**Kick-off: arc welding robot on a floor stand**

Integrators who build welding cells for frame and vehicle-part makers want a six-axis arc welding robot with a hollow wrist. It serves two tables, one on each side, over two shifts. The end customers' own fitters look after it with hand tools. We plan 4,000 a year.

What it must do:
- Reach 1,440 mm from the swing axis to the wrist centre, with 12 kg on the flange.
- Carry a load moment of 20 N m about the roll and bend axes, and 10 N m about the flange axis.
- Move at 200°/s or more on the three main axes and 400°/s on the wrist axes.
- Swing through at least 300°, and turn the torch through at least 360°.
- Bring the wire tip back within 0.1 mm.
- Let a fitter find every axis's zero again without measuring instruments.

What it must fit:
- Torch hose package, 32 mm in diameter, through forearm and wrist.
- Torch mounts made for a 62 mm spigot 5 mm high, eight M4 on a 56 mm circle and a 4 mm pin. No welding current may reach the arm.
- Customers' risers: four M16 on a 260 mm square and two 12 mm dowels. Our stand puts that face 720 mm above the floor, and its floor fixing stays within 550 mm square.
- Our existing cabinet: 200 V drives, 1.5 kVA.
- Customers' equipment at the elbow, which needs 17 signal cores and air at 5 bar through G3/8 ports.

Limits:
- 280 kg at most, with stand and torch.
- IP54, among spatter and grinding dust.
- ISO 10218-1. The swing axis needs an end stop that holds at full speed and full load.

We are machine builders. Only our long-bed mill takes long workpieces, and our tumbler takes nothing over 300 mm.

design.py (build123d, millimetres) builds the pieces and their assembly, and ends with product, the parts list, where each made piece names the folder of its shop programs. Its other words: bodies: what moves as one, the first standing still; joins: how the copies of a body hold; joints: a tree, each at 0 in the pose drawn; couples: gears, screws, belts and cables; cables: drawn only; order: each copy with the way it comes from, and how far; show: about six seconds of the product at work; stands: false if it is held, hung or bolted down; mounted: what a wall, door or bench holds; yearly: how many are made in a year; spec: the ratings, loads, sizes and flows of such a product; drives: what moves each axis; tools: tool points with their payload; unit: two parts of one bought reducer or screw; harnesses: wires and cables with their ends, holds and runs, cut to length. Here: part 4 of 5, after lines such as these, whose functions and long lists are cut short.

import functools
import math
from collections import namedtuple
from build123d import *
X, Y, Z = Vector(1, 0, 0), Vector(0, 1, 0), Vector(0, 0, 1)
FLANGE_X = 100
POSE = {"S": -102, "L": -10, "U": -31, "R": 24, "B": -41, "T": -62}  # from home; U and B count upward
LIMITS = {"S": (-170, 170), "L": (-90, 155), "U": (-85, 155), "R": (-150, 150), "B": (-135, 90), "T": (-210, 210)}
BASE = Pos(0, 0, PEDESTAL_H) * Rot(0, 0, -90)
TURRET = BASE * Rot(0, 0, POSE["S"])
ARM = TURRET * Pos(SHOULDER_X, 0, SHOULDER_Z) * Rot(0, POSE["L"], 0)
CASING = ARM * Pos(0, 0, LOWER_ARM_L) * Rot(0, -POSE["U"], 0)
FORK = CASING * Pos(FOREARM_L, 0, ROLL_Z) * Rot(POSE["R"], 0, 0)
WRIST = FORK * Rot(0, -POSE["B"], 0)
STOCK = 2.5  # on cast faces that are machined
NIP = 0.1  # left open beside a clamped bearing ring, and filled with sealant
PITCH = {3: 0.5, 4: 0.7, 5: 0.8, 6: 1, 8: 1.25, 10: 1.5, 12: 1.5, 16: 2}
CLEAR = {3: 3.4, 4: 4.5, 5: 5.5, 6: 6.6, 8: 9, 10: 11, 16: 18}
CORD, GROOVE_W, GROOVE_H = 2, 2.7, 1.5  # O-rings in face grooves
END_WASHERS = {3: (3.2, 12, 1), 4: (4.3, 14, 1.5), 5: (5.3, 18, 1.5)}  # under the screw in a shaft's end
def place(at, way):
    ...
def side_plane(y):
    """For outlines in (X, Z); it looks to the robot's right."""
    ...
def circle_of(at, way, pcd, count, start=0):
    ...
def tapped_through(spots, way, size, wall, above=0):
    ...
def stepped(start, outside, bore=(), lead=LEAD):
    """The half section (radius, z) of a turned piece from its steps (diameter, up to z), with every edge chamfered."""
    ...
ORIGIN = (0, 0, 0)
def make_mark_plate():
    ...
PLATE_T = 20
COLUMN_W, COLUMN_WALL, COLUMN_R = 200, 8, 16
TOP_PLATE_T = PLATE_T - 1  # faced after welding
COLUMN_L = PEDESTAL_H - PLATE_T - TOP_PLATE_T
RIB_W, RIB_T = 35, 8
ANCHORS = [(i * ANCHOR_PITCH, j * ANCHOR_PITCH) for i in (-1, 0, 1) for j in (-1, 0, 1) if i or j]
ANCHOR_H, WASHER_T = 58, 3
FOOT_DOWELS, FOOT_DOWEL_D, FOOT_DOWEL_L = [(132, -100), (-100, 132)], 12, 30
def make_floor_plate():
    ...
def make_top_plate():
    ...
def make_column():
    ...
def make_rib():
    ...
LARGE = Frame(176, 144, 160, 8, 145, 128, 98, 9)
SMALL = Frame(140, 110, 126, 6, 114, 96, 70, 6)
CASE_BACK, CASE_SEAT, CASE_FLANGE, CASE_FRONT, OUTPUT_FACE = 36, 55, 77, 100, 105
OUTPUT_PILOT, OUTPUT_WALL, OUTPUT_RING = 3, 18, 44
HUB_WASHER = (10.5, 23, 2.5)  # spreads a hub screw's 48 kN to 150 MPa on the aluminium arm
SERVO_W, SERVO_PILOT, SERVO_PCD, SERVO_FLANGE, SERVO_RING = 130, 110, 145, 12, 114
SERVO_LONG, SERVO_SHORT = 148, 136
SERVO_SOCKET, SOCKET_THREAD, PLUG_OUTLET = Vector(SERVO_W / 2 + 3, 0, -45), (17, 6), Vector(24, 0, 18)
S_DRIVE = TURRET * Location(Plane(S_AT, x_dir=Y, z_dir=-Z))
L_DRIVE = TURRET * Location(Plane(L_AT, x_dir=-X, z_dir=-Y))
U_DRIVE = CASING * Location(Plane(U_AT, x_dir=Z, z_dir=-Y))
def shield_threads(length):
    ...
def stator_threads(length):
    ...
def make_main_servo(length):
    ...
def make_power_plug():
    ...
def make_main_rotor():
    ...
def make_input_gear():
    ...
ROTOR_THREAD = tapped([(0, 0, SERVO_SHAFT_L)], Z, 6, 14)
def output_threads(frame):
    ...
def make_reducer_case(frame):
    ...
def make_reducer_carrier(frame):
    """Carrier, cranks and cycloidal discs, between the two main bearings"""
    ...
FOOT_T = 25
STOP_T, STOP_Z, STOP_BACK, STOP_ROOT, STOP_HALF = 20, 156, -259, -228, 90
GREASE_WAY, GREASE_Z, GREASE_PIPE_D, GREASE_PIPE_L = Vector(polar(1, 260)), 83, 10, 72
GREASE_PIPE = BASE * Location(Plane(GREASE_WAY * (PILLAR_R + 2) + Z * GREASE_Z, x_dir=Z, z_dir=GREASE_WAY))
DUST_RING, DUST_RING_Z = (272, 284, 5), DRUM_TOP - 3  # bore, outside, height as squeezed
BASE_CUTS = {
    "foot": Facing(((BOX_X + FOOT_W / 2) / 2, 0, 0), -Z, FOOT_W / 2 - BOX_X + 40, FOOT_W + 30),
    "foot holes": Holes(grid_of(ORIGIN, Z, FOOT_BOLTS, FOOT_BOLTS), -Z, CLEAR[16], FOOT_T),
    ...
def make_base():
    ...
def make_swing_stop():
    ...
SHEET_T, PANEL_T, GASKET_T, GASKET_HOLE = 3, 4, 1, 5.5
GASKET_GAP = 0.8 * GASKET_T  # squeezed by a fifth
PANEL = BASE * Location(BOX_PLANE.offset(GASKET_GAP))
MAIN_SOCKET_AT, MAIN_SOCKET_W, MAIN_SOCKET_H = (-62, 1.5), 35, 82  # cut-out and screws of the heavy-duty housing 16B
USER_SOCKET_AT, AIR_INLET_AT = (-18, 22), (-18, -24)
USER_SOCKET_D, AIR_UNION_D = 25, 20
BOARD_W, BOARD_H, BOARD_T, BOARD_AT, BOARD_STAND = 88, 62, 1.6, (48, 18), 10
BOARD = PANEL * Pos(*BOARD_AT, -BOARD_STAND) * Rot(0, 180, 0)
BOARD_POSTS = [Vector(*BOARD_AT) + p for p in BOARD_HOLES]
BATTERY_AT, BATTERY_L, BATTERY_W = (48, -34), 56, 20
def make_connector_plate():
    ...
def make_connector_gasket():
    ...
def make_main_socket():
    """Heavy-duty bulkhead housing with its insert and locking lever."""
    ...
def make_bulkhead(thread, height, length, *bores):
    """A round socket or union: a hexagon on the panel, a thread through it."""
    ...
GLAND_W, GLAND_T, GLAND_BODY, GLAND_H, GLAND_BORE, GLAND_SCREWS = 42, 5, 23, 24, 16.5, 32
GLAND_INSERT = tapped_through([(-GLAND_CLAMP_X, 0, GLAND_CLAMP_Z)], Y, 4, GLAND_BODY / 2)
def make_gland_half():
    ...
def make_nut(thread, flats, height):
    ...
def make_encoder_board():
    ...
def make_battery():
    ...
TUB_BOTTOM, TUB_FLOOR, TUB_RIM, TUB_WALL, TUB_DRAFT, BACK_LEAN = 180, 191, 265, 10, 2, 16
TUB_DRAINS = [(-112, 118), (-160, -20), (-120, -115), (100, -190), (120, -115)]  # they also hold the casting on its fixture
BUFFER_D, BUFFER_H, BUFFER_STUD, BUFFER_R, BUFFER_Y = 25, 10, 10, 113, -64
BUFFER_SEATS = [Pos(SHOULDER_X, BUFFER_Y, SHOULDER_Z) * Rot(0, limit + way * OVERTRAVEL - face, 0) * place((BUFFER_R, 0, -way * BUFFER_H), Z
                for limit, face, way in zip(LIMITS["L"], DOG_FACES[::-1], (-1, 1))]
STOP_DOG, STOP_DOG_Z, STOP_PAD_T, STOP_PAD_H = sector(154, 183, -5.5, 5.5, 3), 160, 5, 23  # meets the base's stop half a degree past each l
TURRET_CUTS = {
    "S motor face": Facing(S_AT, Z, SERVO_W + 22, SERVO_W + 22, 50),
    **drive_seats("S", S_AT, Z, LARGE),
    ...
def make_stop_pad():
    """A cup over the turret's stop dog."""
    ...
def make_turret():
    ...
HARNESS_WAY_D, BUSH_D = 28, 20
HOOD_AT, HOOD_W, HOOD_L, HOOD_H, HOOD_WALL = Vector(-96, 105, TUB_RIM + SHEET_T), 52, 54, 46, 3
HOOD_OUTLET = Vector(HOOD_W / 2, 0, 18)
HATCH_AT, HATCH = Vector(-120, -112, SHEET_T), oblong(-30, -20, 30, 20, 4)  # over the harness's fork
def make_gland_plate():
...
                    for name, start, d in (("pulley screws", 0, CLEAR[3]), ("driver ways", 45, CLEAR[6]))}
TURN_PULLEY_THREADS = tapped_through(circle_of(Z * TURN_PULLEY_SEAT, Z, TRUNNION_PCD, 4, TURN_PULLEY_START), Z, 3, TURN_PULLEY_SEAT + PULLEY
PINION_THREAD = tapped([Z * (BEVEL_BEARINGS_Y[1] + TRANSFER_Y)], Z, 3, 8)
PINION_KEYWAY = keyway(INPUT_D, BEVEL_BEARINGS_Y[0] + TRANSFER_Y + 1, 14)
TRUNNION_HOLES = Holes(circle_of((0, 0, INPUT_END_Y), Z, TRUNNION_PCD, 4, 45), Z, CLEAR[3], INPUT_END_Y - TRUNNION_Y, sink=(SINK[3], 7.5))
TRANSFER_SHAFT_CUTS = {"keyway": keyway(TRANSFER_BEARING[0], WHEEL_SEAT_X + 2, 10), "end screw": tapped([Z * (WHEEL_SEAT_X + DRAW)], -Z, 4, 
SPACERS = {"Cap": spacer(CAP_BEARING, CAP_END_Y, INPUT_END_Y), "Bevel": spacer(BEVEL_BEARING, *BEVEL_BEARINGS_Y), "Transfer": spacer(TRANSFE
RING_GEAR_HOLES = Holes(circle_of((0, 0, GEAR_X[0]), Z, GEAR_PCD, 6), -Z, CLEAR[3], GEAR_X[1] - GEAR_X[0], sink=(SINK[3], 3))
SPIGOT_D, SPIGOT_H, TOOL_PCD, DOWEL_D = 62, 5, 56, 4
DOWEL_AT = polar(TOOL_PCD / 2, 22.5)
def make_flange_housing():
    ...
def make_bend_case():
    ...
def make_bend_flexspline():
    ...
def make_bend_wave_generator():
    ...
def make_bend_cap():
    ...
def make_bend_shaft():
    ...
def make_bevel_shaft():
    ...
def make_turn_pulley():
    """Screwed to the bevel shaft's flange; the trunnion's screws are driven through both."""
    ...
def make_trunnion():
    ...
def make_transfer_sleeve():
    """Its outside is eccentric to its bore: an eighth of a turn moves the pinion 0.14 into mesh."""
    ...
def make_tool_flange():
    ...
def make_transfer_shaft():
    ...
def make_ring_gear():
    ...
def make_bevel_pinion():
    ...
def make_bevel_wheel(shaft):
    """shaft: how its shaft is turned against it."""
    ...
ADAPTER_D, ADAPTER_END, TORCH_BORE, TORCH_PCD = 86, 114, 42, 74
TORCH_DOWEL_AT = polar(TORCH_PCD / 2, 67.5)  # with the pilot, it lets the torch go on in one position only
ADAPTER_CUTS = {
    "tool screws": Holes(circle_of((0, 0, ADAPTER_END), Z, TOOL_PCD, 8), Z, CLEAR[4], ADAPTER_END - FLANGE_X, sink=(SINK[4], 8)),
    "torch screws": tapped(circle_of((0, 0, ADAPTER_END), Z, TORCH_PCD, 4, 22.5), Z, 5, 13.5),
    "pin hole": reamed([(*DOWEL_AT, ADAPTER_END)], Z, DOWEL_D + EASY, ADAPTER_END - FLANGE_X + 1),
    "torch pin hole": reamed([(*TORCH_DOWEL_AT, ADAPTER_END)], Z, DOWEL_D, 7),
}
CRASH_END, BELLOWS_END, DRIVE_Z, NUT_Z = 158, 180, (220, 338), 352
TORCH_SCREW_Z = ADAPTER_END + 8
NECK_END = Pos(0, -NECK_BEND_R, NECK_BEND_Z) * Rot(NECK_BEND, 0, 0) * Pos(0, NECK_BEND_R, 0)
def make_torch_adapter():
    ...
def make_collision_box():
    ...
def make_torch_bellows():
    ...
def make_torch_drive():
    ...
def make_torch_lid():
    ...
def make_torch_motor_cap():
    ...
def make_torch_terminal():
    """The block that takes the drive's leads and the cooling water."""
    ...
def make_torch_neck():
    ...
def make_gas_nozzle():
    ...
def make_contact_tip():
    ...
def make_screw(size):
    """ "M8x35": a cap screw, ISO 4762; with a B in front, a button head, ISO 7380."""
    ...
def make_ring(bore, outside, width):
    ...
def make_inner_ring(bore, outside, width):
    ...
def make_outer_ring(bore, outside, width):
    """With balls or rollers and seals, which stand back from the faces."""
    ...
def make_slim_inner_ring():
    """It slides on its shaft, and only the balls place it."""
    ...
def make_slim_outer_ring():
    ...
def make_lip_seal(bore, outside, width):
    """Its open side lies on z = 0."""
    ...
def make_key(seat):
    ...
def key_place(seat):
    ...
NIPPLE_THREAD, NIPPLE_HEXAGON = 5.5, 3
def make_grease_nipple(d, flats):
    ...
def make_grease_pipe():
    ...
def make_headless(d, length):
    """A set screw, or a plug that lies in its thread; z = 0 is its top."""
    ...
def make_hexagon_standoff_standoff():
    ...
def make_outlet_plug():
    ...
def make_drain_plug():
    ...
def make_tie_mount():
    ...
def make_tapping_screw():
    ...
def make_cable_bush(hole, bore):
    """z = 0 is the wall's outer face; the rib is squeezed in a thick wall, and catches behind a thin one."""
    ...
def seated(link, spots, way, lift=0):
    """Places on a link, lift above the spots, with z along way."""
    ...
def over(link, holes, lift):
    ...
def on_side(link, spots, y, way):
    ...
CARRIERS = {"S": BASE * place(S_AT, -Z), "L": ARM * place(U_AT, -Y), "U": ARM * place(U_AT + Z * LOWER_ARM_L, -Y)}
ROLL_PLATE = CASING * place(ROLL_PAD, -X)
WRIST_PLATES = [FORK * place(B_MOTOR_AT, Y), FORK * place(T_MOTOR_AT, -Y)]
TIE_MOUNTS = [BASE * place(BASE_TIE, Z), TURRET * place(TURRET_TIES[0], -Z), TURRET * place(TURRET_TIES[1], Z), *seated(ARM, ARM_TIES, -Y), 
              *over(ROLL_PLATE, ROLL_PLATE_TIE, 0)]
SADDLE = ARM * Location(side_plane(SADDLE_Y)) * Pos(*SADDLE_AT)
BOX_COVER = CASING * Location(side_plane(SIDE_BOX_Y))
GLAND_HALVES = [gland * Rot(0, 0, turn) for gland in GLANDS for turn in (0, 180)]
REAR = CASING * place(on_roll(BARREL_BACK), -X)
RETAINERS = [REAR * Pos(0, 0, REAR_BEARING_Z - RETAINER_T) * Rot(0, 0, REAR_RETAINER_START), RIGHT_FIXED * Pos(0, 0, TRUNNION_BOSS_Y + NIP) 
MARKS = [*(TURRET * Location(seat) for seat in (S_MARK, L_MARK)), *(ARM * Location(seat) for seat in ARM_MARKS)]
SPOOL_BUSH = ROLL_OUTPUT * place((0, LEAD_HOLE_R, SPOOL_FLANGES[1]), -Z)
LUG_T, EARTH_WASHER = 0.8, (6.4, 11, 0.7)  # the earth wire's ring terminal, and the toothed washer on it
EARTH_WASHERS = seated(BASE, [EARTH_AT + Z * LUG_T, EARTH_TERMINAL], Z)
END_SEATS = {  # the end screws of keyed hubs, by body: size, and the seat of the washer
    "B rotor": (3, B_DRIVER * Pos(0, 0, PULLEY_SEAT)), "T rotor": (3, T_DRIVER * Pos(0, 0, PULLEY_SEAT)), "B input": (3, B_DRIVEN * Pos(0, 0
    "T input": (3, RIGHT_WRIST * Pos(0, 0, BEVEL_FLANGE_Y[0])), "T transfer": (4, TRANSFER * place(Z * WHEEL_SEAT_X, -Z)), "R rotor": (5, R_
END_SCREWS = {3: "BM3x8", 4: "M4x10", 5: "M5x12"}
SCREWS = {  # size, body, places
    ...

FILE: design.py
    "hose guide": ("BM4x8", "casing", over(REAR, REAR_COVER_CUTS["hose guide holes"], 0)),
    "roll case": ("M5x16", "casing", over(CASING, CASING_CUTS["roll unit screws"], 0)),
    "roll plate": ("M5x16", "casing", over(CASING, CASING_CUTS["roll plate screws"], ROLL_PLATE_T)),
    "roll motor": ("M4x10", "casing", over(ROLL_PLATE, ROLL_PLATE_THREADS, ROLL_SERVO.flange)),
    "roll pulley": ("M3x20", "R input", seated(R_DRIVEN, circle_of(ORIGIN, Z, ROLL_INPUT_PCD, 4), -Z, PULLEY_FACE / 2 + PULLEY_RIM)),
    "roll output": ("M6x12", "forearm", over(ROLL_OUTPUT, ROLL_OUTPUT_THREADS, 4)),
    "fork root": ("M6x25", "forearm", seated(FORK, FORK_CUTS["root screws"].spots, X, ROOT_T)),
    "left cover": ("M4x12", "forearm", over(FORK, FORK_CUTS["left cover screws"], SIDE_SCREW_SEAT)),
    "right cover": ("M4x12", "forearm", over(FORK, FORK_CUTS["right cover screws"], SIDE_SCREW_SEAT)),
    "B plate": ("BM4x8", "forearm", over(FORK, FORK_CUTS["left plate screws"], SHEET_T)),
    "T plate": ("BM4x8", "forearm", over(FORK, FORK_CUTS["right plate screws"], SHEET_T)),
    "B motor": ("BM3x8", "forearm", seated(WRIST_PLATES[0], small_servo_holes(WRIST_SERVO), Z, SHEET_T)),
    "T motor": ("BM3x8", "forearm", seated(WRIST_PLATES[1], small_servo_holes(WRIST_SERVO), Z, SHEET_T)),
    "bend cap": ("M3x16", "forearm", over(LEFT_FIXED, BEND_CAP_HOLES, 0)),
    "tip retainer": ("BM3x6", "forearm", over(FORK, FORK_CUTS["retainer screws"], NIP + RETAINER_T - STOCK)),
    "bend output": ("M5x12", "wrist", over(WRIST, WRIST_CUTS["unit screws"], BEND_SCREW_Y - BEND_FLOOR)),
    "trunnion": ("M3x12", "wrist", over(RIGHT_WRIST, TRUNNION_HOLES, -TRUNNION_HOLES.sink[1])),
    "turn pulley": ("BM3x8", "T input", over(RIGHT_WRIST, BEVEL_SHAFT_CUTS["pulley screws"], 0)),
    **{f"{body} end": (END_SCREWS[size], body, [seat * Pos(0, 0, END_WASHERS[size][2])]) for body, (size, seat) in END_SEATS.items()},
    "head": ("M5x20", "wrist", over(WRIST, WRIST_CUTS["head screws"], NOSE_PLATE_X - HEAD_FRONT)),
    "wrist cap": ("M4x10", "wrist", over(WRIST, WRIST_CUTS["cap screws"], SHEET_T)),
    "ring gear": ("M3x12", "flange", over(TOOL_AXIS, RING_GEAR_HOLES, -RING_GEAR_HOLES.sink[1])),
    "adapter": ("M4x12", "flange", over(TOOL_AXIS, ADAPTER_CUTS["tool screws"], -ADAPTER_CUTS["tool screws"].sink[1])),
    "collision box": ("M5x20", "flange", over(TOOL_AXIS, ADAPTER_CUTS["torch screws"], TORCH_SCREW_Z - ADAPTER_END)),
}


def screws_of(size):
    return [spot * make_screw(size) for kind, _, spots in SCREWS.values() if kind == size for spot in spots]


def o_ring(bore):
    with BuildPart() as ring:
        Torus((bore + CORD) / 2, CORD / 2)
    return ring.part


def at_each(places, piece):
    return [spot * piece for spot in places]


def end_washers(size):
    return at_each([seat for d, seat in END_SEATS.values() if d == size], make_ring(*END_WASHERS[size]))


DRIVES = [S_DRIVE, L_DRIVE, U_DRIVE]
BUFFERS = [*(TURRET * seat for seat in BUFFER_SEATS), *(CASING * seat for seat in ELBOW_BUFFER_SEATS)]
POWER_PLUGS = [drive * Location(Plane(SERVO_SOCKET, x_dir=outlet, z_dir=X)) for drive, outlet in zip(DRIVES, (-Z, Y, Z))]
POWER_PLUGS += [ROLL_MOTOR * small_sockets(ROLL_SERVO)[0] * Rot(0, 0, 180)]
ROLL_PIPES = over(CASING, CASING_CUTS["R grease ways"], 2.5)  # their taper threads are tight at that height
NIPPLES = [GREASE_PIPE * Pos(0, 0, GREASE_PIPE_L), *over(TURRET, TURRET_CUTS["L grease inlet"], 0), *over(CASING, CASING_CUTS["U grease inlet"], 0),
           ROLL_PIPES[0] * Pos(0, 0, GREASE_PIPE_L), *over(WRIST, WRIST_CUTS["B grease inlet"], 0)]
OUTLETS = [*over(TURRET, TURRET_CUTS["S grease outlet"], 0), ROLL_PIPES[1] * Pos(0, 0, GREASE_PIPE_L)]
BEND_PLUG = over(LEFT_FIXED, BEND_OUTLET, -0.5)[0]
RING_Z = GROOVE_H / 2
CAP_BEARINGS = [LEFT_FIXED * Pos(0, 0, y) for y in (CAP_END_Y, INPUT_END_Y - CAP_BEARING[2])]
BEVEL_BEARINGS = [RIGHT_WRIST * Pos(0, 0, y) for y in (BEVEL_BEARINGS_Y[0], BEVEL_BEARINGS_Y[1] - BEVEL_BEARING[2])]
TRANSFER_BEARINGS = [TRANSFER * Pos(0, 0, x) for x in (SLEEVE_X[0], SLEEVE_X[1] - TRANSFER_BEARING[2])]
USER_SOCKETS = [PANEL * Pos(*USER_SOCKET_AT, PANEL_T), BOX_COVER * Pos(*USER_OUTLET_AT, COVER_T)]
AIR_UNIONS = [PANEL * Pos(*AIR_INLET_AT, PANEL_T), BOX_COVER * Pos(*AIR_OUTLET_AT, COVER_T)]
PANEL_NUT_H = 4
NUTS_BEHIND = [Pos(0, 0, -t - PANEL_NUT_H) for t in (PANEL_T, COVER_T)]
PINION_TURN = (180 - (POSE["T"] - 180) * RING_TEETH) / PINION_TEETH
TRANSFER_INPUT = TRANSFER * Rot(0, 0, PINION_TURN)
BEVEL_PINION, BEVEL_WHEEL = RIGHT_WRIST * Pos(0, 0, -TRANSFER_Y), TRANSFER * Rot(0, 0, 180 + 180 / BEVEL_WHEEL_TEETH)
AIR_THREAD = 16.66  # G3/8

if __name__ == "__main__":
    assembly = Compound(children=[
        Pos(0, 0, 0) * make_floor_plate(),  # Floor plate-1
        Pos(0, 0, PLATE_T) * make_column(),  # Column-1
        *at_each([Rot(0, 0, 90 * k) * Pos((COLUMN_W + RIB_W) / 2, 0, PLATE_T) for k in range(4)], make_rib()),  # Rib
        BASE * Pos(0, 0, -TOP_PLATE_T) * make_top_plate(),  # Top plate-1
        *at_each([BASE * Pos(x, y, -FOOT_DOWEL_L / 2) for x, y in FOOT_DOWELS], turned(stepped(0, [(FOOT_DOWEL_D, FOOT_DOWEL_L)], lead=1))),  # Foot dowel
        *at_each([Pos(x, y, ANCHOR_H) for x, y in ANCHORS], turned(stepped(-ANCHOR_H, [(16, 0)], lead=1))),  # Anchor stud
        *at_each([Pos(x, y, PLATE_T + WASHER_T) for x, y in ANCHORS], make_nut(16, 24, 14.8)),  # Anchor nut
        *at_each([*(Pos(x, y, PLATE_T) for x, y in ANCHORS), *seated(BASE, BASE_CUTS["foot holes"].spots, Z, FOOT_T)], make_ring(17, 30, WASHER_T)),  # Washer

        BASE * make_base(),  # Base-1
        BASE * Pos(0, 0, STOP_Z) * make_swing_stop(),  # Swing stop-1
        BASE * Pos(0, 0, DUST_RING_Z) * make_ring(*DUST_RING),  # Dust ring-1
        *at_each([GREASE_PIPE, *ROLL_PIPES], make_grease_pipe()),  # Grease pipe
        *at_each(EARTH_WASHERS, make_ring(*EARTH_WASHER)),  # Earth washer
        PANEL * Pos(0, 0, -GASKET_GAP) * make_connector_gasket(),  # Connector gasket-1
        PANEL * make_connector_plate(),  # Connector plate-1
        PANEL * Pos(*MAIN_SOCKET_AT, PANEL_T) * make_main_socket(),  # Main socket-1
        *at_each(USER_SOCKETS, make_bulkhead(USER_SOCKET_D, 18, 10, (20, 12))),  # User socket
        *at_each([a * b for a, b in zip(USER_SOCKETS, NUTS_BEHIND)], make_nut(USER_SOCKET_D, 30, PANEL_NUT_H)),  # Socket nut
        *at_each(AIR_UNIONS, make_bulkhead(AIR_UNION_D, 12, 12, (8, 24), (AIR_THREAD, 10))),  # Air union
        *at_each([a * b for a, b in zip(AIR_UNIONS, NUTS_BEHIND)], make_nut(AIR_UNION_D, 24, PANEL_NUT_H)),  # Union nut
        *at_each(seated(PANEL, BOARD_POSTS, -Z), make_hexagon_standoff_standoff()),  # Board post
        BOARD * make_encoder_board(),  # Encoder board-1
        PANEL * place((*BATTERY_AT, 0), -Z) * make_battery(),  # Battery pack-1

        TURRET * make_turret(),  # Turret-1
        TURRET * Pos(0, 0, TUB_RIM) * make_turret_cover(),  # Turret cover-1
        TURRET * Pos(HOOD_AT) * make_cable_hood(),  # Cable hood-1
        TURRET * place(HOOD_AT + HOOD_OUTLET, X) * make_hood_bush(),  # Hood bush-1
        TURRET * Pos(0, 0, TUB_RIM) * make_gland_plate(),  # Gland plate-1
        *at_each(GLAND_HALVES, make_gland_half()),  # Harness gland
        TURRET * Pos(HATCH_AT + Z * TUB_RIM) * make_turret_hatch(),  # Turret hatch-1
        *at_each(MARKS, make_mark_plate()),  # Mark plate
        *at_each(DRIVES[:2], make_main_servo(SERVO_LONG)),  # Main servo
        *at_each(DRIVES[:2], make_main_rotor()),  # Main rotor
        *at_each(DRIVES[:2], make_input_gear()),  # Main input gear
        *at_each(DRIVES[:2], make_reducer_case(LARGE)),  # Main reducer case
        *at_each([CARRIERS["S"], CARRIERS["L"]], make_reducer_carrier(LARGE)),  # Main reducer carrier
        U_DRIVE * make_main_servo(SERVO_SHORT),  # Elbow servo-1
        U_DRIVE * make_main_rotor(),  # Elbow rotor-1
        U_DRIVE * make_input_gear(),  # Elbow input gear-1
        U_DRIVE * make_reducer_case(SMALL),  # Elbow reducer case-1
        CARRIERS["U"] * make_reducer_carrier(SMALL),  # Elbow reducer carrier-1
        *at_each([*(drive * Pos(0, 0, -RING_Z) for drive in DRIVES), U_DRIVE * Pos(0, 0, CASE_SEAT + RING_Z)], o_ring(SERVO_RING)),  # Motor O-ring
        *at_each([drive * Pos(0, 0, CASE_SEAT + RING_Z) for drive in DRIVES[:2]], o_ring(LARGE.ring)),  # Case O-ring
        *at_each([carrier * Pos(0, 0, OUTPUT_FACE - RING_Z) for carrier in CARRIERS.values()], o_ring(OUTPUT_RING)),  # Hub O-ring
        *at_each([carrier * Pos(0, 0, OUTPUT_FACE + OUTPUT_WALL) for carrier in CARRIERS.values()], make_screw("BM10x8")),  # Vent plug
        *at_each([*over(CARRIERS["L"], output_threads(LARGE), OUTPUT_WALL), *over(CARRIERS["U"], output_threads(SMALL), OUTPUT_WALL)], make_ring(*HUB_WASHER)),  # Hub washer
        *at_each(NIPPLES, make_grease_nipple(6, 7)),  # Grease nipple
        *at_each(OUTLETS, make_outlet_plug()),  # Outlet plug
        TURRET * Pos(0, 0, STOP_DOG_Z - STOP_PAD_T) * make_stop_pad(),  # Stop pad-1
        *at_each(BUFFERS, turned(stepped(-BUFFER_STUD, [(8, 0), (BUFFER_D, BUFFER_H)], lead=1))),  # Stop buffer
        *at_each(over(TURRET, TURRET_CUTS["drains"], 0), make_drain_plug()),  # Drain plug
        *at_each(POWER_PLUGS, make_power_plug()),  # Power plug
        *at_each(TIE_MOUNTS, make_tie_mount()),  # Tie mount
        CASING * place(LEAD_OUTLET - X * 1.5, -X) * make_cable_bush(LEAD_OUTLET_D, 10),  # Lead bush-1

        ARM * make_lower_arm(),  # Lower arm-1
        ARM * Location(side_plane(ARM_PAD_Y)) * Pos(GUARD_X, GUARD_Z) * make_harness_guard(),  # Harness guard-1
        *at_each(seated(ARM, GUARD_SCREWS, -Y, GUARD_T), make_saddle_post()),  # Saddle post
        ARM * Location(side_plane(POST_END_Y)) * make_saddle_plate(),  # Saddle plate-1
        SADDLE * make_hose_saddle(),  # Hose saddle-1
        *at_each([SADDLE * Rot(0, 0, angle) for angle in STRAP_ANGLES], make_hose_strap()),  # Hose strap

        *at_each(on_side(ARM, [(SADDLE_AT[0] + x, SADDLE_AT[1] + z) for x, z in SADDLE_SCREWS], POST_END_Y, Y), make_tapping_screw()),  # Saddle screw

        CASING * make_casing(),  # Elbow casing-1
        REAR * make_rear_cover(),  # Rear cover-1
        REAR * Pos(0, 0, REAR_BEARING_Z) * make_slim_outer_ring(),  # Rear bearing outer-1
        REAR * Pos(0, 0, REAR_BEARING_Z) * make_slim_inner_ring(),  # Rear bearing inner-1
        *at_each(RETAINERS, make_bearing_retainer()),  # Bearing retainer
        *at_each([REAR * place(Z * REAR_SEAL_END, -Z), HEAD_AXIS * place(Z * SLEEVE_X[1], -Z)], make_lip_seal(*SLIM_SEAL)),  # Rear seal
        CASING * Location(side_plane(NECK_COVER_Y + COVER_T)) * make_neck_cover(),  # Neck cover-1
        BOX_COVER * make_box_cover(),  # Box cover-1
        CASING * Location(side_plane(HOME_TAB_Y + COVER_T)) * make_home_plate(),  # Home plate-1
        ROLL_PLATE * make_roll_motor_plate(),  # Roll motor plate-1
        ROLL_MOTOR * make_small_servo(ROLL_SERVO, CLEAR[4]),  # Roll servo-1
        R_DRIVER * Pos(0, 0, -ROLL_SERVO.belt) * make_small_rotor(ROLL_SERVO),  # Roll rotor-1
        R_DRIVER * make_motor_pulley(R_STAGE, ROLL_SERVO),  # Roll motor pulley-1
        R_BELT * make_belt(R_STAGE),  # Roll belt-1
        R_DRIVEN * make_roll_pulley(),  # Roll pulley-1
        R_DRIVEN * Pos(0, 0, ROLL_WALL[1] - ROLL_BELT_X) * make_roll_wave_generator(),  # Roll wave generator-1
        ROLL_UNIT * make_roll_case(),  # Roll unit case-1
        ROLL_OUTPUT * make_roll_flexspline(),  # Roll flexspline-1
        ROLL_OUTPUT * make_roll_shaft(),  # Roll shaft-1
        ROLL_OUTPUT * make_guide_tube(),  # Guide tube-1
        SPOOL_BUSH * make_cable_bush(BUSH_D, 7),  # Spool bush-1
        CASING * place(on_roll(ROLL_BEARING_X), X) * make_outer_ring(*ROLL_BEARING),  # Roll bearing outer-1
        CASING * place(on_roll(ROLL_BEARING_X), X) * make_inner_ring(*ROLL_BEARING),  # Roll bearing inner-1
        CASING * place(on_roll(ROLL_SEAL_X), X) * make_lip_seal(*ROLL_SEAL),  # Roll seal-1

        FORK * make_fork(),  # Forearm fork-1
        *at_each(over(FORK, FORK_CUTS["driver ways"], 0), make_headless(12, 8)),  # Fork plug
        FORK * place((0, FORK_HALF, 0), Y) * make_left_cover(),  # Left cover-1
        FORK * place((0, -FORK_HALF, 0), -Y) * make_right_cover(),  # Right cover-1
        *at_each(WRIST_PLATES, make_wrist_motor_plate()),  # Wrist motor plate
        *at_each([B_MOTOR, T_MOTOR], make_small_servo(WRIST_SERVO, 3)),  # Wrist servo
        *at_each([pulley * Pos(0, 0, CHEEK_OUT - WRIST_BELT_Y) for pulley in (B_DRIVER, T_DRIVER)], make_small_rotor(WRIST_SERVO)),  # Wrist rotor
        *at_each([B_DRIVER, T_DRIVER], make_motor_pulley(B_STAGE, WRIST_SERVO)),  # Wrist motor pulley
        B_BELT * make_belt(B_STAGE),  # Bend belt-1
        T_BELT * make_belt(T_STAGE),  # Turn belt-1
        B_DRIVEN * make_keyed_pulley(B_STAGE.driven, INPUT_D, 3, (13, INPUT_END_Y - WRIST_BELT_Y)),  # Bend pulley-1
        T_DRIVEN * make_turn_pulley(),  # Turn pulley-1
        *end_washers(3),  # End washer M3
        *end_washers(4),  # End washer M4
        *end_washers(5),  # End washer M5
        LEFT_FIXED * make_bend_cap(),  # Bend cap-1
        *at_each(CAP_BEARINGS, make_outer_ring(*CAP_BEARING)),  # Cap bearing outer
        *at_each(CAP_BEARINGS, make_inner_ring(*CAP_BEARING)),  # Cap bearing inner
        BEND_INPUT * make_bend_shaft(),  # Bend shaft-1
        BEND_INPUT * key_place(BEND_SHAFT_CUTS["keyway"]) * make_key(BEND_SHAFT_CUTS["keyway"]),  # Bend key-1
        CAP_BEARINGS[0] * Pos(0, 0, CAP_BEARING[2]) * make_ring(*SPACERS["Cap"]),  # Cap spacer-1
        CAP_BEARINGS[1] * make_wave_spring(CAP_BEARING),  # Cap spring-1
        BEND_INPUT * make_bend_wave_generator(),  # Bend wave generator-1
        LEFT_FIXED * make_bend_case(),  # Bend unit case-1
        BEND_PLUG * make_headless(6, 6),  # Bend plug-1
        LEFT_WRIST * make_bend_flexspline(),  # Bend flexspline-1
        RIGHT_FIXED * Pos(0, 0, TRUNNION_BEARING_Y) * make_slim_outer_ring(),  # Trunnion bearing outer-1
        RIGHT_FIXED * Pos(0, 0, TRUNNION_BEARING_Y) * make_slim_inner_ring(),  # Trunnion bearing inner-1

        WRIST * make_wrist_housing(),  # Wrist housing-1
        WRIST * place(WRIST_CAP_AT, -Z) * make_wrist_cap(),  # Wrist cap-1
        RIGHT_WRIST * make_trunnion(),  # Trunnion-1
        *at_each(BEVEL_BEARINGS, make_outer_ring(*BEVEL_BEARING)),  # Bevel bearing outer
        *at_each(BEVEL_BEARINGS, make_inner_ring(*BEVEL_BEARING)),  # Bevel bearing inner
        BEVEL_BEARINGS[0] * Pos(0, 0, BEVEL_BEARING[2]) * make_ring(*SPACERS["Bevel"]),  # Bevel spacer-1
        BEVEL_BEARINGS[1] * make_wave_spring(BEVEL_BEARING),  # Bevel spring-1
        RIGHT_WRIST * make_bevel_shaft(),  # Bevel shaft-1
        BEVEL_BEARINGS[0] * Pos(0, 0, -PINION_SHIM_T) * make_ring(*PINION_SHIM),  # Pinion shim-1
        BEVEL_PINION * make_bevel_pinion(),  # Bevel pinion-1
        BEVEL_PINION * key_place(PINION_KEYWAY) * make_key(PINION_KEYWAY),  # Pinion key-1
        BEVEL_WHEEL * make_bevel_wheel(BEVEL_WHEEL.inverse() * TRANSFER_INPUT),  # Bevel wheel-1
        TRANSFER_BEARINGS[0] * Pos(0, 0, -SHIM_T) * make_ring(*WHEEL_SHIM),  # Wheel shim-1
        TRANSFER_INPUT * key_place(TRANSFER_SHAFT_CUTS["keyway"]) * make_key(TRANSFER_SHAFT_CUTS["keyway"]),  # Wheel key-1
        TRANSFER_BEARINGS[0] * Pos(0, 0, TRANSFER_BEARING[2]) * make_ring(*SPACERS["Transfer"]),  # Transfer spacer-1
        TRANSFER_BEARINGS[1] * make_wave_spring(TRANSFER_BEARING),  # Transfer spring-1
        WRIST * place((SLEEVE_SCREW_X, TRANSFER_Y, -SLEEVE_GROOVE / 2 - 12), -Z) * make_headless(6, 12),  # Set screw-1
        *at_each(over(WRIST, WRIST_CUTS["T grease inlet"], 0), make_grease_nipple(10, 11)),  # Gear nipple
        TRANSFER_INPUT * make_transfer_shaft(),  # Transfer shaft-1
        TRANSFER * make_transfer_sleeve(),  # Transfer sleeve-1
        *at_each(TRANSFER_BEARINGS, make_outer_ring(*TRANSFER_BEARING)),  # Transfer bearing outer
        *at_each(TRANSFER_BEARINGS, make_inner_ring(*TRANSFER_BEARING)),  # Transfer bearing inner
        HEAD_AXIS * make_flange_housing(),  # Flange housing-1
        HEAD_AXIS * Pos(0, 0, GEAR_X[1]) * make_outer_ring(*FLANGE_BEARING),  # Flange bearing outer-1
        HEAD_AXIS * Pos(0, 0, GEAR_X[1]) * make_inner_ring(*FLANGE_BEARING),  # Flange bearing inner-1
        HEAD_AXIS * Pos(0, 0, NOSE_X - FLANGE_SEAL[2]) * make_lip_seal(*FLANGE_SEAL),  # Flange seal-1
        TOOL_AXIS * make_ring_gear(),  # Ring gear-1
        TOOL_AXIS * make_tool_flange(),  # Tool flange-1

        *at_each([TOOL_AXIS * Pos(*DOWEL_AT, FLANGE_X - 5), TOOL_AXIS * Pos(*TORCH_DOWEL_AT, ADAPTER_END - 6)], make_ring(0, DOWEL_D, 10)),  # Tool dowel
        TOOL_AXIS * make_torch_adapter(),  # Torch adapter-1
        TOOL_AXIS * make_collision_box(),  # Collision box-1
        TOOL_AXIS * make_torch_bellows(),  # Torch bellows-1
        TOOL_AXIS * make_torch_drive(),  # Torch drive-1
        TOOL_AXIS * make_torch_lid(),  # Torch lid-1
        TOOL_AXIS * make_torch_motor_cap(),  # Torch end cap-1
        TOOL_AXIS * make_torch_terminal(),  # Torch terminal-1
        TOOL_AXIS * make_torch_neck(),  # Torch neck-1
        TOOL_AXIS * NECK_END * make_gas_nozzle(),  # Gas nozzle-1
        TOOL_AXIS * NECK_END * make_contact_tip(),  # Contact tip-1

        *screws_of("M3x6"),  # Screw M3x6
        *screws_of("M3x8"),  # Screw M3x8
        *screws_of("M3x12"),  # Screw M3x12
        *screws_of("M3x16"),  # Screw M3x16
        *screws_of("M3x20"),  # Screw M3x20
        *screws_of("M4x10"),  # Screw M4x10
        *screws_of("M4x12"),  # Screw M4x12
        *screws_of("M4x16"),  # Screw M4x16
        *screws_of("M5x10"),  # Screw M5x10
        *screws_of("M5x12"),  # Screw M5x12
        *screws_of("M5x16"),  # Screw M5x16
        *screws_of("M5x20"),  # Screw M5x20
        *screws_of("M6x10"),  # Screw M6x10
        *screws_of("M6x12"),  # Screw M6x12
        *screws_of("M6x16"),  # Screw M6x16
        *screws_of("M6x25"),  # Screw M6x25
        *screws_of("M6x35"),  # Screw M6x35
        *screws_of("M8x10"),  # Screw M8x10
        *screws_of("M8x12"),  # Screw M8x12
        *screws_of("M8x25"),  # Screw M8x25
        *screws_of("M8x35"),  # Screw M8x35
        *screws_of("M10x30"),  # Screw M10x30
        *screws_of("M10x35"),  # Screw M10x35
        *screws_of("M16x45"),  # Screw M16x45
        *screws_of("BM3x6"),  # Screw BM3x6
        *screws_of("BM3x8"),  # Screw BM3x8
        *screws_of("BM4x6"),  # Screw BM4x6
        *screws_of("BM4x8"),  # Screw BM4x8
        *screws_of("BM5x10"),  # Screw BM5x10
    ])


# ================================================================ product
def point(link, at=ORIGIN):
    return [round(v, 3) for v in (link * Pos(Vector(at))).position]


def heading(link, way=Z):
    return [round(v, 6) for v in ((link * Pos(Vector(way))).position - link.position).normalized()]


def one(*pieces):
    return [f"{piece}-1" for piece in pieces]


def some(piece, first, last):
    return [f"{piece}-{k}" for k in range(first, last + 1)]


def screw_names(group):
    size, _, spots = SCREWS[group]
    before = sum(len(SCREWS[name][2]) for name in list(SCREWS)[:list(SCREWS).index(group)] if SCREWS[name][0] == size)
    return some(f"Screw {size}", before + 1, before + len(spots))


def put(copies, link=None, way=Z, travel=60):
    step = {"put": [copies] if isinstance(copies, str) else copies}
    return step if link is None else {**step, "from": heading(link, way), "travel": travel}


def slip_in(copies, link, *moves):
    """Round a corner; the moves lead from its place outward."""
    return {"put": copies, "path": [[round(move.length * v, 3) for v in heading(link, move)] for move in moves]}


def screw_in(group):
    size, _, spots = SCREWS[group]
    return put(screw_names(group), spots[0], Z, int(size.split("x")[1]) + 8)


def aside(name, *steps):
    return {"group": name, "steps": list(steps)}


def made(folder, material, finish):
    return {"folder": folder, "material": material, "finish": finish}


def bought(name, material, finish, grams, *threads, **more):
    return {"bought": name, "material": material, "finish": finish, "grams": grams, **({"threads": sum(threads, [])} if threads else {}), **more}


def thread(male, d, start, end, pitch=None):
    return [{"male": male, "d": d, "pitch": pitch or PITCH[d], "from": list(Vector(start)), "to": list(Vector(end))}]


def threads_of(holes):
    return [thread(False, holes.d, spot, Vector(spot) - holes.way * holes.thread)[0] for spot in holes.spots]


def bearing(name, kind, grams):
    return {f"{name} bearing {ring}": bought(kind, "bearing steel", "ground steel", round(grams * share, 1)) for ring, share in (("outer", 0.7), ("inner", 0.3))}


def pulley(teeth, bore, grams):
    return bought(f"narrow timing pulley HTD 3M, {teeth} teeth, bore {bore} H7 with keyway, counterbored to order", "steel", "blackened steel", grams)


def ring_part(name, sizes, finish="steel"):
    bore, outside, width = sizes
    return bought(f"{name}, {bore:g} x {outside:g} x {width:g}", "steel", finish, round(0.00785 * math.pi / 4 * (outside ** 2 - bore ** 2) * width, 1))


def wave_spring(bearing):
    s = SPRINGS[bearing]
    return bought(f"wave spring washer for a {bearing[1]} bearing, {s.outside} x {s.bore} x {s.thick}, {s.newtons} N at {s.high}, free height {s.free}", "spring steel", "bright steel", s.grams, flexible=True)


def belt(stage):
    return bought(f"timing belt round-tooth 3 mm, 9 wide, endless, {stage.belt * BELT_PITCH} long, {stage.belt} teeth", "rubber", "black rubber", round(stage.belt * 0.06), flexible=True)


def hinge(name, on, moves, link, way=Z, at=ORIGIN):
    joint = {"name": name, "type": "hinge", "on": on, "moves": moves, "at": point(link, at), "axis": heading(link, way)}
    return {**joint, "range": [end - POSE[name] for end in LIMITS[name]]} if name in LIMITS else joint


def servo_steps(axis, servo, rotor, gear, ring, drive):
    """A main motor with its input gear and O-ring, on the bench."""
    return aside(f"{axis} motor", put([servo, rotor]), screw_in(f"{axis} shield"), put(gear, drive), screw_in(f"{axis} gear"), put(ring, drive, Z, 80))


def end_washer(body):
    size = END_SEATS[body][0]
    return f"End washer M{size}-{[name for name, (d, _) in END_SEATS.items() if d == size].index(body) + 1}"


def clamp_hub(body):
    return put(end_washer(body), END_SEATS[body][1], Z, 20), screw_in(f"{body} end")


def close_gland(body, first):
    """The halves come from both sides of the harness, and are squeezed on it before their flange is screwed down."""
    halves = (first, first + 1)
    return (*(slip_in([f"Harness gland-{k}"], GLAND_HALVES[k - 1], Z * 5, Y * -25) for k in halves), *(screw_in(f"gland clamp {k}") for k in halves), screw_in(f"{body} gland"))


def rings(name, k=1):
    return [f"{name} bearing outer-{k}", f"{name} bearing inner-{k}"]


BLUE, BLACK = "#1467d2 paint", "black paint"
# Heads on the covers are painted with the robot; all screws of a size have one finish here
SCREW_FINISH = {**dict.fromkeys(("M4x10", "M4x12", "M5x20", "M8x10", "BM3x6", "BM4x8", "BM5x10"), BLUE), **dict.fromkeys(("BM3x8", "M5x12", "M6x10", "M8x25", "M10x35"), "zinc steel")}
# Axis R takes 2.5 of its 74 to 1 in the belt, so that the large wave generator runs at 2350 rpm at most, and loads the motor with a sixth of its inertia.
MAIN_RATIO, ELBOW_RATIO, ROLL_RATIO, BEND_RATIO = 105, 101, 30, 50
# The shafts of the three large motors end in the reducers' grease, and are sealed against it.
MAIN_MOTOR = "AC servo motor 200 V 1.5 kW, 7.2 N m, 4600 rpm at most, flange 130, with lip seal, 24 V brake and absolute encoder"
ELBOW_MOTOR = "AC servo motor 200 V 0.85 kW, 4 N m, 4600 rpm at most, flange 130, with lip seal, 24 V brake and absolute encoder"
ROLL_MOTOR_NAME = "AC servo motor 200 V 300 W, 0.95 N m, 6000 rpm at most, flange 60, with key, 24 V brake and absolute encoder, sealed M17 and M12 sockets, IP67"
WRIST_MOTOR = "AC servo motor 200 V 150 W, 0.48 N m, 6000 rpm at most, flange 40, with key, 24 V brake and absolute encoder, sockets at the back"
# Reducer makers build these units to the robot maker's order; their sizes lie between those of the stock frames
MAIN_REDUCER = f"cycloidal reducer with angular-contact main bearings, lip seal and input gear, {MAIN_RATIO} to 1, 640 N m"
ELBOW_REDUCER = f"cycloidal reducer with angular-contact main bearings, lip seal and input gear, {ELBOW_RATIO} to 1, 300 N m"
ROLL_REDUCER = f"strain wave reducer, large-bore unit with crossed roller bearing, grease ways and FKM lip seals on its hollow input, {ROLL_RATIO} to 1, 54 N m, 100 peak, bore {ROLL_INPUT_BORE}"
BEND_REDUCER = f"strain wave reducer, flat unit 25 with sealed crossed roller bearing, {BEND_RATIO} to 1, 27 N m, 69 peak"
BEVEL_PAIR = f"of a lapped straight bevel pair, module {BEVEL_MODULE}, {BEVEL_PINION_TEETH} and {BEVEL_WHEEL_TEETH} teeth, case-hardened"
TORCH = "push-pull robot welding torch, 36 degree neck"
TORCH_PARTS = one("Torch bellows", "Torch drive", "Torch lid", "Torch end cap", "Torch terminal", "Torch neck", "Gas nozzle", "Contact tip")
DRAIN_PLUGS = some("Drain plug", 1, len(TUB_DRAINS))
POWER_SOCKET = thread(True, SOCKET_THREAD[0], SERVO_SOCKET, SERVO_SOCKET + X * SOCKET_THREAD[1], 1)

# The A356 castings come from the foundry heat treated to T6, which has no step of its own
PIECES = {
    "Floor plate": made("floor_plate", "mild steel S235", BLACK),
    "Column": made("column", "mild steel S235", BLACK),
    "Rib": made("rib", "mild steel S235", BLACK),
    "Top plate": made("top_plate", "mild steel S235", BLACK),
    "Base": made("base", "cast iron", BLUE),
    "Swing stop": made("swing_stop", "structural steel S355", BLUE),
    "Connector gasket": made("connector_gasket", "rubber NBR", "black rubber"),
    "Connector plate": made("connector_plate", "steel DC01", BLUE),
    "Encoder board": made("encoder_board", "FR4", "green"),
    "Turret": made("turret", "ductile iron", BLUE),  # EN-GJS-500-7
    "Turret cover": made("turret_cover", "steel DC01", BLUE),
    "Gland plate": made("gland_plate", "steel DC01", BLUE),
    "Turret hatch": made("turret_hatch", "steel DC01", BLUE),
    "Mark plate": made("mark_plate", "stainless steel 304", "stainless steel"),
    "Stop pad": made("stop_pad", "TPU", "black rubber"),
    "Cable hood": made("cable_hood", "aluminium A380", BLUE),
    "Lower arm": made("lower_arm", "aluminium A356", BLUE),
    "Saddle plate": made("saddle_plate", "mild steel S235", BLACK),
    "Hose saddle": made("hose_saddle", "PA6-GF30", "#e02a20 plastic"),
    "Harness guard": made("harness_guard", "steel DC01", BLUE),
    "Elbow casing": made("elbow_casing", "aluminium A356", BLUE),
    "Rear cover": made("rear_cover", "aluminium A380", BLUE),
    "Bearing retainer": made("bearing_retainer", "stainless spring steel 301", "stainless steel"),
    "Neck cover": made("neck_cover", "steel DC01", BLUE),
    "Box cover": made("box_cover", "steel DC01", BLUE),
    "Home plate": made("home_plate", "stainless steel 304", "stainless steel"),
    "Roll motor plate": made("roll_motor_plate", "mild steel S235", "zinc steel"),
    "Roll shaft": made("roll_shaft", "aluminium 6061-T6", "aluminium"),
    "Guide tube": made("guide_tube", "aluminium 6061-T6", "black anodised aluminium"),
    "Forearm fork": made("forearm_fork", "aluminium A356", BLUE),
    "Left cover": made("left_cover", "aluminium A380", BLUE),
    "Right cover": made("right_cover", "aluminium A380", BLUE),
    "Wrist motor plate": made("wrist_motor_plate", "steel DC01", "zinc steel"),
    "Bend cap": made("bend_cap", "aluminium 6061-T6", "aluminium"),
    "Bend shaft": made("bend_shaft", "alloy steel 42CrMo4", "steel"),
    "Wrist housing": made("wrist_housing", "aluminium A356", BLUE),
    "Wrist cap": made("wrist_cap", "steel DC01", BLUE),
    "Trunnion": made("trunnion", "steel C45", "steel"),
    "Bevel shaft": made("bevel_shaft", "alloy steel 42CrMo4", "steel"),
    "Transfer shaft": made("transfer_shaft", "alloy steel 42CrMo4", "steel"),
    "Transfer sleeve": made("transfer_sleeve", "steel C45", "steel"),
    "Flange housing": made("flange_housing", "aluminium A356", BLUE),
    "Ring gear": made("ring_gear", "alloy steel 42CrMo4", "steel"),
    "Tool flange": made("tool_flange", "alloy steel 42CrMo4", "steel"),
    "Torch adapter": made("torch_adapter", "phenolic laminate", "#dcdcdc plastic"),

    "Main servo": bought(MAIN_MOTOR, "aluminium", BLACK, 5600, threads_of(shield_threads(SERVO_LONG)), threads_of(stator_threads(SERVO_LONG)), POWER_SOCKET),
    "Main rotor": bought(MAIN_MOTOR, "steel", "steel", 1700, threads_of(ROTOR_THREAD)),
    "Elbow servo": bought(ELBOW_MOTOR, "aluminium", BLACK, 4500, threads_of(shield_threads(SERVO_SHORT)), threads_of(stator_threads(SERVO_SHORT)), POWER_SOCKET),
    "Elbow rotor": bought(ELBOW_MOTOR, "steel", "steel", 1500, threads_of(ROTOR_THREAD)),
    "Roll servo": bought(ROLL_MOTOR_NAME, "aluminium", BLACK, 1050, thread(True, SOCKET_THREAD[0], *(point(small_sockets(ROLL_SERVO)[0], Z * z) for z in (0, SOCKET_THREAD[1])), 1)),
    "Roll rotor": bought(ROLL_MOTOR_NAME, "steel", "steel", 270, threads_of(rotor_thread(ROLL_SERVO))),
    "Wrist servo": bought(WRIST_MOTOR, "aluminium", BLACK, 620, threads_of(tapped_through(small_servo_holes(WRIST_SERVO), Z, 3, WRIST_SERVO.flange))),
    "Wrist rotor": bought(WRIST_MOTOR, "steel", "steel", 110, threads_of(rotor_thread(WRIST_SERVO))),
    "Main reducer case": bought(MAIN_REDUCER, "steel", BLUE, 3200),
    "Main reducer carrier": bought(MAIN_REDUCER, "steel", "steel", 5700, threads_of(output_threads(LARGE))),
    "Main input gear": bought(MAIN_REDUCER, "steel", "blackened steel", 220),
    "Elbow reducer case": bought(ELBOW_REDUCER, "steel", BLUE, 2000),
    "Elbow reducer carrier": bought(ELBOW_REDUCER, "steel", "steel", 2700, threads_of(output_threads(SMALL))),
    "Elbow input gear": bought(ELBOW_REDUCER, "steel", "blackened steel", 220),
    "Roll unit case": bought(ROLL_REDUCER, "steel", "grey steel", 1500, threads_of(ROLL_CASE_THREADS)),
    "Roll flexspline": bought(ROLL_REDUCER, "steel", "bright steel", 750, threads_of(ROLL_OUTPUT_THREADS)),
    "Roll wave generator": bought(ROLL_REDUCER, "steel", "bright steel", 575, threads_of(ROLL_INPUT_THREADS)),
    "Bend unit case": bought(BEND_REDUCER, "steel", "grey steel", 420, threads_of(BEND_CASE_THREADS), threads_of(BEND_OUTLET)),
    "Bend flexspline": bought(BEND_REDUCER, "steel", "bright steel", 255),
    "Bend wave generator": bought(BEND_REDUCER, "steel", "bright steel", 135),
    "Roll belt": belt(R_STAGE),
    "Bend belt": belt(B_STAGE),
    "Turn belt": belt(T_STAGE),
    "Roll motor pulley": pulley(R_STAGE.driver, ROLL_SERVO.shaft, 65),
    "Roll pulley": bought(f"timing pulley HTD 3M, {R_STAGE.driven} teeth, 9 mm belt, bored {ROLL_INPUT_BORE} and drilled to order", "aluminium 6061", "aluminium", 85),
    "Wrist motor pulley": pulley(B_STAGE.driver, WRIST_SERVO.shaft, 19),
    "Bend pulley": pulley(B_STAGE.driven, INPUT_D, 39),
    "Turn pulley": bought(f"timing pulley HTD 3M, {T_STAGE.driven} teeth, 9 mm belt, bored and tapped to order", "aluminium 6061", "aluminium", 48, threads_of(TURN_PULLEY_THREADS)),
    "Bevel pinion": bought(f"pinion with shank and keyway, {BEVEL_PAIR}", "steel", "blackened steel", 14, threads_of(PINION_THREAD)),
    "Bevel wheel": bought(f"wheel with keyway, {BEVEL_PAIR}", "steel", "blackened steel", 29),
    "Pinion shim": ring_part("thrust washer, hardened to 58 HRC and ground, chosen in steps of 0.01", PINION_SHIM),
    "Wheel shim": ring_part("shim ring, chosen in steps of 0.01", WHEEL_SHIM),
    **{f"{name} spacer": ring_part("spacer sleeve with ground ends", sizes) for name, sizes in SPACERS.items()},
    "Cap spring": wave_spring(CAP_BEARING),
    "Bevel spring": wave_spring(BEVEL_BEARING),
    "Transfer spring": wave_spring(TRANSFER_BEARING),
    **{f"End washer M{size}": ring_part("large washer, hardened", sizes, "blackened steel") for size, sizes in END_WASHERS.items()},
    "Hub washer": ring_part("conical spring washer DIN 6796 M10, pressed flat", HUB_WASHER, "blackened steel"),
    "Earth washer": ring_part("toothed lock washer DIN 6798 A M6", EARTH_WASHER, "zinc steel"),
    "Bend key": bought("parallel key DIN6885 A 2 x 2 x 8, steel C45", "steel", "steel", 0.2),
    "Pinion key": bought("parallel key DIN6885 A 2 x 2 x 14, steel C45", "steel", "steel", 0.4),
    "Wheel key": bought("parallel key DIN6885 A 3 x 3 x 10, steel C45", "steel", "steel", 0.7),
    **bearing("Roll", "thin section bearing 120 x 136 x 8, radial", 150),
    **bearing("Flange", "crossed roller bearing 70 x 86 x 8", 100),
    **bearing("Trunnion", "thin section bearing 55 x 72 x 9, radial, sealed, play C3, 8.8 kN", 83),
    **bearing("Rear", "thin section bearing 55 x 72 x 9, radial, sealed, play C3, 8.8 kN", 83),
    # these three are the types with rubber seals, 2RS
    **bearing("Cap", "BEARING 698", 7),
    **bearing("Bevel", "BEARING 6902", 16),
    **bearing("Transfer", "BEARING 6900", 10),
    "Roll seal": bought("rotary shaft seal 120 x 140 x 7.5, type A, nbr", "rubber", "black rubber", 60),
    "Flange seal": bought("rotary shaft seal 75 x 90 x 8, type A, fkm", "rubber", "black rubber", 28),
    "Rear seal": bought("rotary shaft seal 55 x 63 x 5, type G, nbr", "rubber", "black rubber", 7),
    "Motor O-ring": {"bought": f"ORING {SERVO_RING}x{CORD}"},
    "Case O-ring": {"bought": f"ORING {LARGE.ring}x{CORD}"},
    "Hub O-ring": {"bought": f"ORING {OUTPUT_RING}x{CORD}"},
    "Dust ring": bought(f"felt sealing ring {DUST_RING[0]} x {DUST_RING[1]} x {DUST_RING[2] + 1}, oiled", "felt", "dark grey plastic", 12),
    "Drain plug": bought(f"push-in drain plug with a weep slit, for a {CLEAR[6]} hole", "rubber", "black rubber", 1),
    "Outlet plug": bought("sealing screw plug M6, hexagon socket", "steel", "zinc steel", 4, thread(True, 6, ORIGIN, -Z * 6)),
    "Vent plug": bought("sealing screw plug M10, hexagon socket", "steel", "zinc steel", 12, thread(True, 10, ORIGIN, -Z * 8)),
    "Grease nipple": bought("grease nipple M6, DIN 71412 A, straight", "steel", "zinc steel", 3.1, thread(True, 6, -Z * NIPPLE_THREAD, ORIGIN)),
    "Gear nipple": bought("grease nipple M10, DIN 71412 A, straight", "steel", "zinc steel", 7, thread(True, 10, -Z * NIPPLE_THREAD, ORIGIN)),
    "Grease pipe": bought(f"grease nipple extension, M8 taper to M6, {GREASE_PIPE_L} long, hexagon socket", "steel", "zinc steel", 39,
                          thread(True, 8, ORIGIN, -Z * 9), thread(False, 6, Z * GREASE_PIPE_L, Z * (GREASE_PIPE_L - 7))),

    "Fork plug": bought("taper screw plug DIN 906 M12x1.5", "steel", BLUE, 6, thread(True, 12, ORIGIN, -Z * 8)),
    "Bend plug": bought("taper screw plug M6, hexagon socket", "steel", "zinc steel", 1, thread(True, 6, ORIGIN, -Z * 6)),
    "Stop buffer": bought(f"polyurethane buffer {BUFFER_D} x {BUFFER_H}, 90 Shore A, bonded on a steel plate with an M8 stud", "TPU", "black rubber", 16, thread(True, 8, ORIGIN, -Z * BUFFER_STUD)),
    "Hose strap": bought(f"cable tie {STRAP_W} x 200, heat stabilised", "PA6", "black plastic", 1.5, flexible=True),
    "Power plug": bought("angled motor plug M17, 6 contacts, 630 V 14 A, IP67", "zinc", BLACK, 45, thread(False, SOCKET_THREAD[0], ORIGIN, Z * (SOCKET_THREAD[1] + 1), 1)),
    "Saddle post": bought(f"hexagon spacer bolt M6 x {POST_L} + {POST_STUD}, 13 across flats", "steel", "zinc steel", 68, thread(True, 6, ORIGIN, -Z * POST_STUD), thread(False, 6, Z * POST_L, Z * (POST_L - POST_STUD - 2))),
    "Tie mount": bought("cable tie mount for an M5 screw", "PA6", "black plastic", 3),
    "Lead bush": bought(f"rubber cable bush for a {LEAD_OUTLET_D} hole, bore 10, slit", "rubber", "black rubber", 12),
    "Hood bush": bought(f"rubber slide-in cable bush for a {BUSH_D} notch, bore 10, slit", "rubber", "black rubber", 5),
    "Spool bush": bought("rubber cable bush for a 20 hole, bore 7, slit", "rubber", "black rubber", 4),
    "Harness gland": bought(f"divisible flange cable gland for cables with plugs, 16 to 18, holes {GLAND_SCREWS} x {GLAND_SCREWS}, IP54: one half, with its seals and a brass M4 insert",
                            "PA6", "black plastic", 13, threads_of(GLAND_INSERT)),
    "Main socket": bought("heavy-duty bulkhead connector 16B, modular, 24 crimp contacts 500 V 16 A, 32 of 160 V 10 A, and a leading earth contact on its housing", "aluminium", "grey paint", 260),
    "User socket": bought("M23 panel socket, 19 contacts, M25x1.5", "brass", "nickel", 55, thread(True, USER_SOCKET_D, ORIGIN, -Z * 10, 1.5)),
    "Socket nut": bought("lock nut M25x1.5", "brass", "nickel", 9, thread(False, USER_SOCKET_D, ORIGIN, Z * PANEL_NUT_H, 1.5)),
    "Air union": bought("bulkhead union G3/8 to 8 mm push-in, M20x1.5", "brass", "nickel", 60, thread(False, AIR_THREAD, Z * 12, Z * 2, 1.337), thread(True, AIR_UNION_D, ORIGIN, -Z * 12, 1.5)),
    "Union nut": bought("lock nut M20x1.5", "brass", "nickel", 6, thread(False, AIR_UNION_D, ORIGIN, Z * PANEL_NUT_H, 1.5)),
    "Board post": bought("hexagon standoff M3 x 10, female-female, 5.5 across flats, brass", "brass", "brass", 2, thread(False, 3, ORIGIN, Z * BOARD_STAND)),
    "Battery pack": bought("lithium encoder battery pack 3.6 V 2.6 Ah in a case, with lead", "ABS", "black plastic", 30),
    "Collision box": bought("magnetic torch collision box, hollow", "aluminium", "aluminium", 750, thread(False, TORCH_BORE, Z * CRASH_END, Z * (CRASH_END - 14), 1.5)),
    "Torch bellows": bought(TORCH, "rubber", "black rubber", 60),
    "Torch drive": bought(TORCH, "aluminium", "aluminium", 1250, thread(True, TORCH_BORE, Z * CRASH_END, Z * (CRASH_END - 12), 1.5)),
    "Torch lid": bought(TORCH, "PA6", "dark grey plastic", 40),
    "Torch end cap": bought(TORCH, "PA6", "dark grey plastic", 40),
    "Torch terminal": bought(TORCH, "PA6", "dark grey plastic", 80),
    "Torch neck": bought(TORCH, "copper", "black plastic", 420),
    "Gas nozzle": bought(TORCH, "copper", "nickel", 70),
    "Contact tip": bought(TORCH, "copper", "copper", 20),
    "Anchor stud": {"bought": f"ROD M16x{ANCHOR_H}"},  # the part in the concrete is left off
    "Anchor nut": {"bought": "ISO4032 M16"},
    "Washer": {"bought": "ISO7089 M16"},
    "Set screw": {"bought": "ISO4026 M6x12"},
    "Foot dowel": {"bought": f"ISO2338 {FOOT_DOWEL_D}x{FOOT_DOWEL_L}"},
    "Tool dowel": {"bought": f"ISO2338 {DOWEL_D}x10"},
    "Saddle screw": {"bought": "TAPPING 4.8x16"},
    **{f"Screw {size}": {"bought": f"ISO7380 {size[1:]}" if size[0] == "B" else f"ISO4762 {size}", "finish": SCREW_FINISH.get(size, "blackened steel")} for size, _, _ in SCREWS.values()},
}

LINKS = {
    "base": ["Floor plate-1", "Base-1", "Swing stop-1", "Dust ring-1", "Main reducer carrier-1"],
    "turret": [*one("Turret", "Turret cover", "Cable hood", "Turret hatch", "Gland plate", "Stop pad", "Outlet plug", "Hood bush"), *some("Main servo", 1, 2), *some("Main reducer case", 1, 2),
               *some("Motor O-ring", 1, 2), *some("Case O-ring", 1, 2), "Grease nipple-2", *some("Harness gland", 1, 2), *some("Tie mount", 2, 3), *some("Stop buffer", 1, 2),
               *some("Power plug", 1, 2), *some("Mark plate", 1, 2), *DRAIN_PLUGS],
    "lower arm": [*one("Lower arm", "Saddle plate", "Hose saddle", "Harness guard", "Elbow reducer carrier"), "Main reducer carrier-2", *some("Hose strap", 1, 2), *some("Mark plate", 3, 4),
                  *some("Saddle screw", 1, 2), *some("Saddle post", 1, 4), *some("Hub O-ring", 2, 3), *some("Vent plug", 2, 3), *some("Tie mount", 4, 5), *some("Hub washer", 1, 15)],
    "casing": [*one("Elbow casing", "Elbow servo", "Elbow reducer case", "Rear cover", "Neck cover", "Box cover", "Home plate", "Roll motor plate", "Roll servo", "Roll unit case", "Roll bearing outer", "Roll seal", "Roll belt"),
               *some("Motor O-ring", 3, 4), *some("Grease nipple", 3, 4), *some("Power plug", 3, 4), *some("Stop buffer", 3, 4), *some("Tie mount", 6, 7), *one("Lead bush", "Rear bearing outer", "Rear seal"),
               "Outlet plug-2", *some("Grease pipe", 2, 3), "Bearing retainer-1", *some("Harness gland", 3, 4), "User socket-2", "Socket nut-2", "Air union-2", "Union nut-2"],
    "forearm": [*one("Forearm fork", "Roll flexspline", "Roll shaft", "Guide tube", "Spool bush", "Roll bearing inner", "Left cover", "Right cover", "Bend cap", "Bend unit case", "Trunnion bearing outer", "Bend belt", "Turn belt"),
                *some("Wrist motor plate", 1, 2), *some("Wrist servo", 1, 2), *some("Cap bearing outer", 1, 2), *some("Fork plug", 1, 2), "Rear bearing inner-1", "Bend plug-1", "Bearing retainer-2", "Cap spring-1"],
    "wrist": [*one("Wrist housing", "Wrist cap", "Bend flexspline", "Trunnion", "Trunnion bearing inner", "Transfer sleeve", "Flange housing", "Flange bearing outer", "Flange seal"),
              *some("Bevel bearing outer", 1, 2), *some("Transfer bearing outer", 1, 2), *one("Set screw", "Gear nipple", "Bevel spring", "Transfer spring"), "Grease nipple-5", "Rear seal-2"],
    "flange": [*one("Tool flange", "Ring gear", "Flange bearing inner", "Torch adapter", "Collision box"), *some("Tool dowel", 1, 2), *TORCH_PARTS],
    "S rotor": one("Main rotor", "Main input gear"),
    "L rotor": ["Main rotor-2", "Main input gear-2"],
    "U rotor": one("Elbow rotor", "Elbow input gear"),
    "R rotor": [*one("Roll rotor", "Roll motor pulley"), end_washer("R rotor")],
    "R input": one("Roll pulley", "Roll wave generator"),
    "B rotor": ["Wrist rotor-1", "Wrist motor pulley-1", end_washer("B rotor")],
    "B input": [*one("Bend shaft", "Bend pulley", "Bend wave generator", "Bend key", "Cap spacer"), end_washer("B input"), *some("Cap bearing inner", 1, 2)],
    "T rotor": ["Wrist rotor-2", "Wrist motor pulley-2", end_washer("T rotor")],
    "T input": [*one("Bevel shaft", "Turn pulley", "Bevel pinion", "Pinion shim", "Pinion key", "Bevel spacer"), end_washer("T input"), *some("Bevel bearing inner", 1, 2)],
    "T transfer": [*one("Transfer shaft", "Bevel wheel", "Wheel key", "Wheel shim", "Transfer spacer"), end_washer("T transfer"), *some("Transfer bearing inner", 1, 2)],
}

ORDER = [
    # pedestal
    put("Floor plate-1"), put("Column-1", BASE), put(some("Rib", 1, 4), BASE, Z, COLUMN_L), put("Top plate-1", BASE), put(some("Foot dowel", 1, 2), BASE),
    put(some("Anchor stud", 1, 8), BASE), put(some("Washer", 1, 8), BASE), put(some("Anchor nut", 1, 8), BASE),
    # axis S, built upside down
    aside("base", put("Base-1"), put("Tie mount-1", BASE, Z, 180), screw_in("base tie"), put(some("Earth washer", 1, 2), BASE, Z, 120), screw_in("earth"), put("Dust ring-1", BASE),
          put("Grease pipe-1", GREASE_PIPE, Z, 90), put("Grease nipple-1", GREASE_PIPE, Z, 20), put("Swing stop-1", BASE), screw_in("swing stop")),
    aside("foot", put("Turret-1"), put(DRAIN_PLUGS, S_DRIVE), put("Case O-ring-1", S_DRIVE), put(one("Main reducer case", "Main reducer carrier"), S_DRIVE), screw_in("S case"),
          put("Hub O-ring-1", S_DRIVE), put("Tie mount-2", S_DRIVE), screw_in("loop tie"), put("Stop pad-1", S_DRIVE), screw_in("S stop"),
          put("@base", S_DRIVE, Z, 120), screw_in("S hub"), put("Vent plug-1", S_DRIVE, Z, 100)),
    put("@foot", BASE), slip_in(some("Washer", 9, 10), BASE, Z * 10, Y * 200), slip_in(some("Washer", 11, 12), BASE, Z * 10, Y * -200),
    slip_in(screw_names("foot")[:2], BASE, Z * 55, Y * 200), slip_in(screw_names("foot")[2:], BASE, Z * 55, Y * -200),
    put("Outlet plug-1", TURRET, Z, 90),
    servo_steps("S", "Main servo-1", "Main rotor-1", "Main input gear-1", "Motor O-ring-1", S_DRIVE),
    slip_in(["@S motor"], TURRET, Z * 26, Vector(-18, -8, 0), Z * 400), screw_in("S motor"), put("Tie mount-3", TURRET, Z, 100), screw_in("turret tie"),
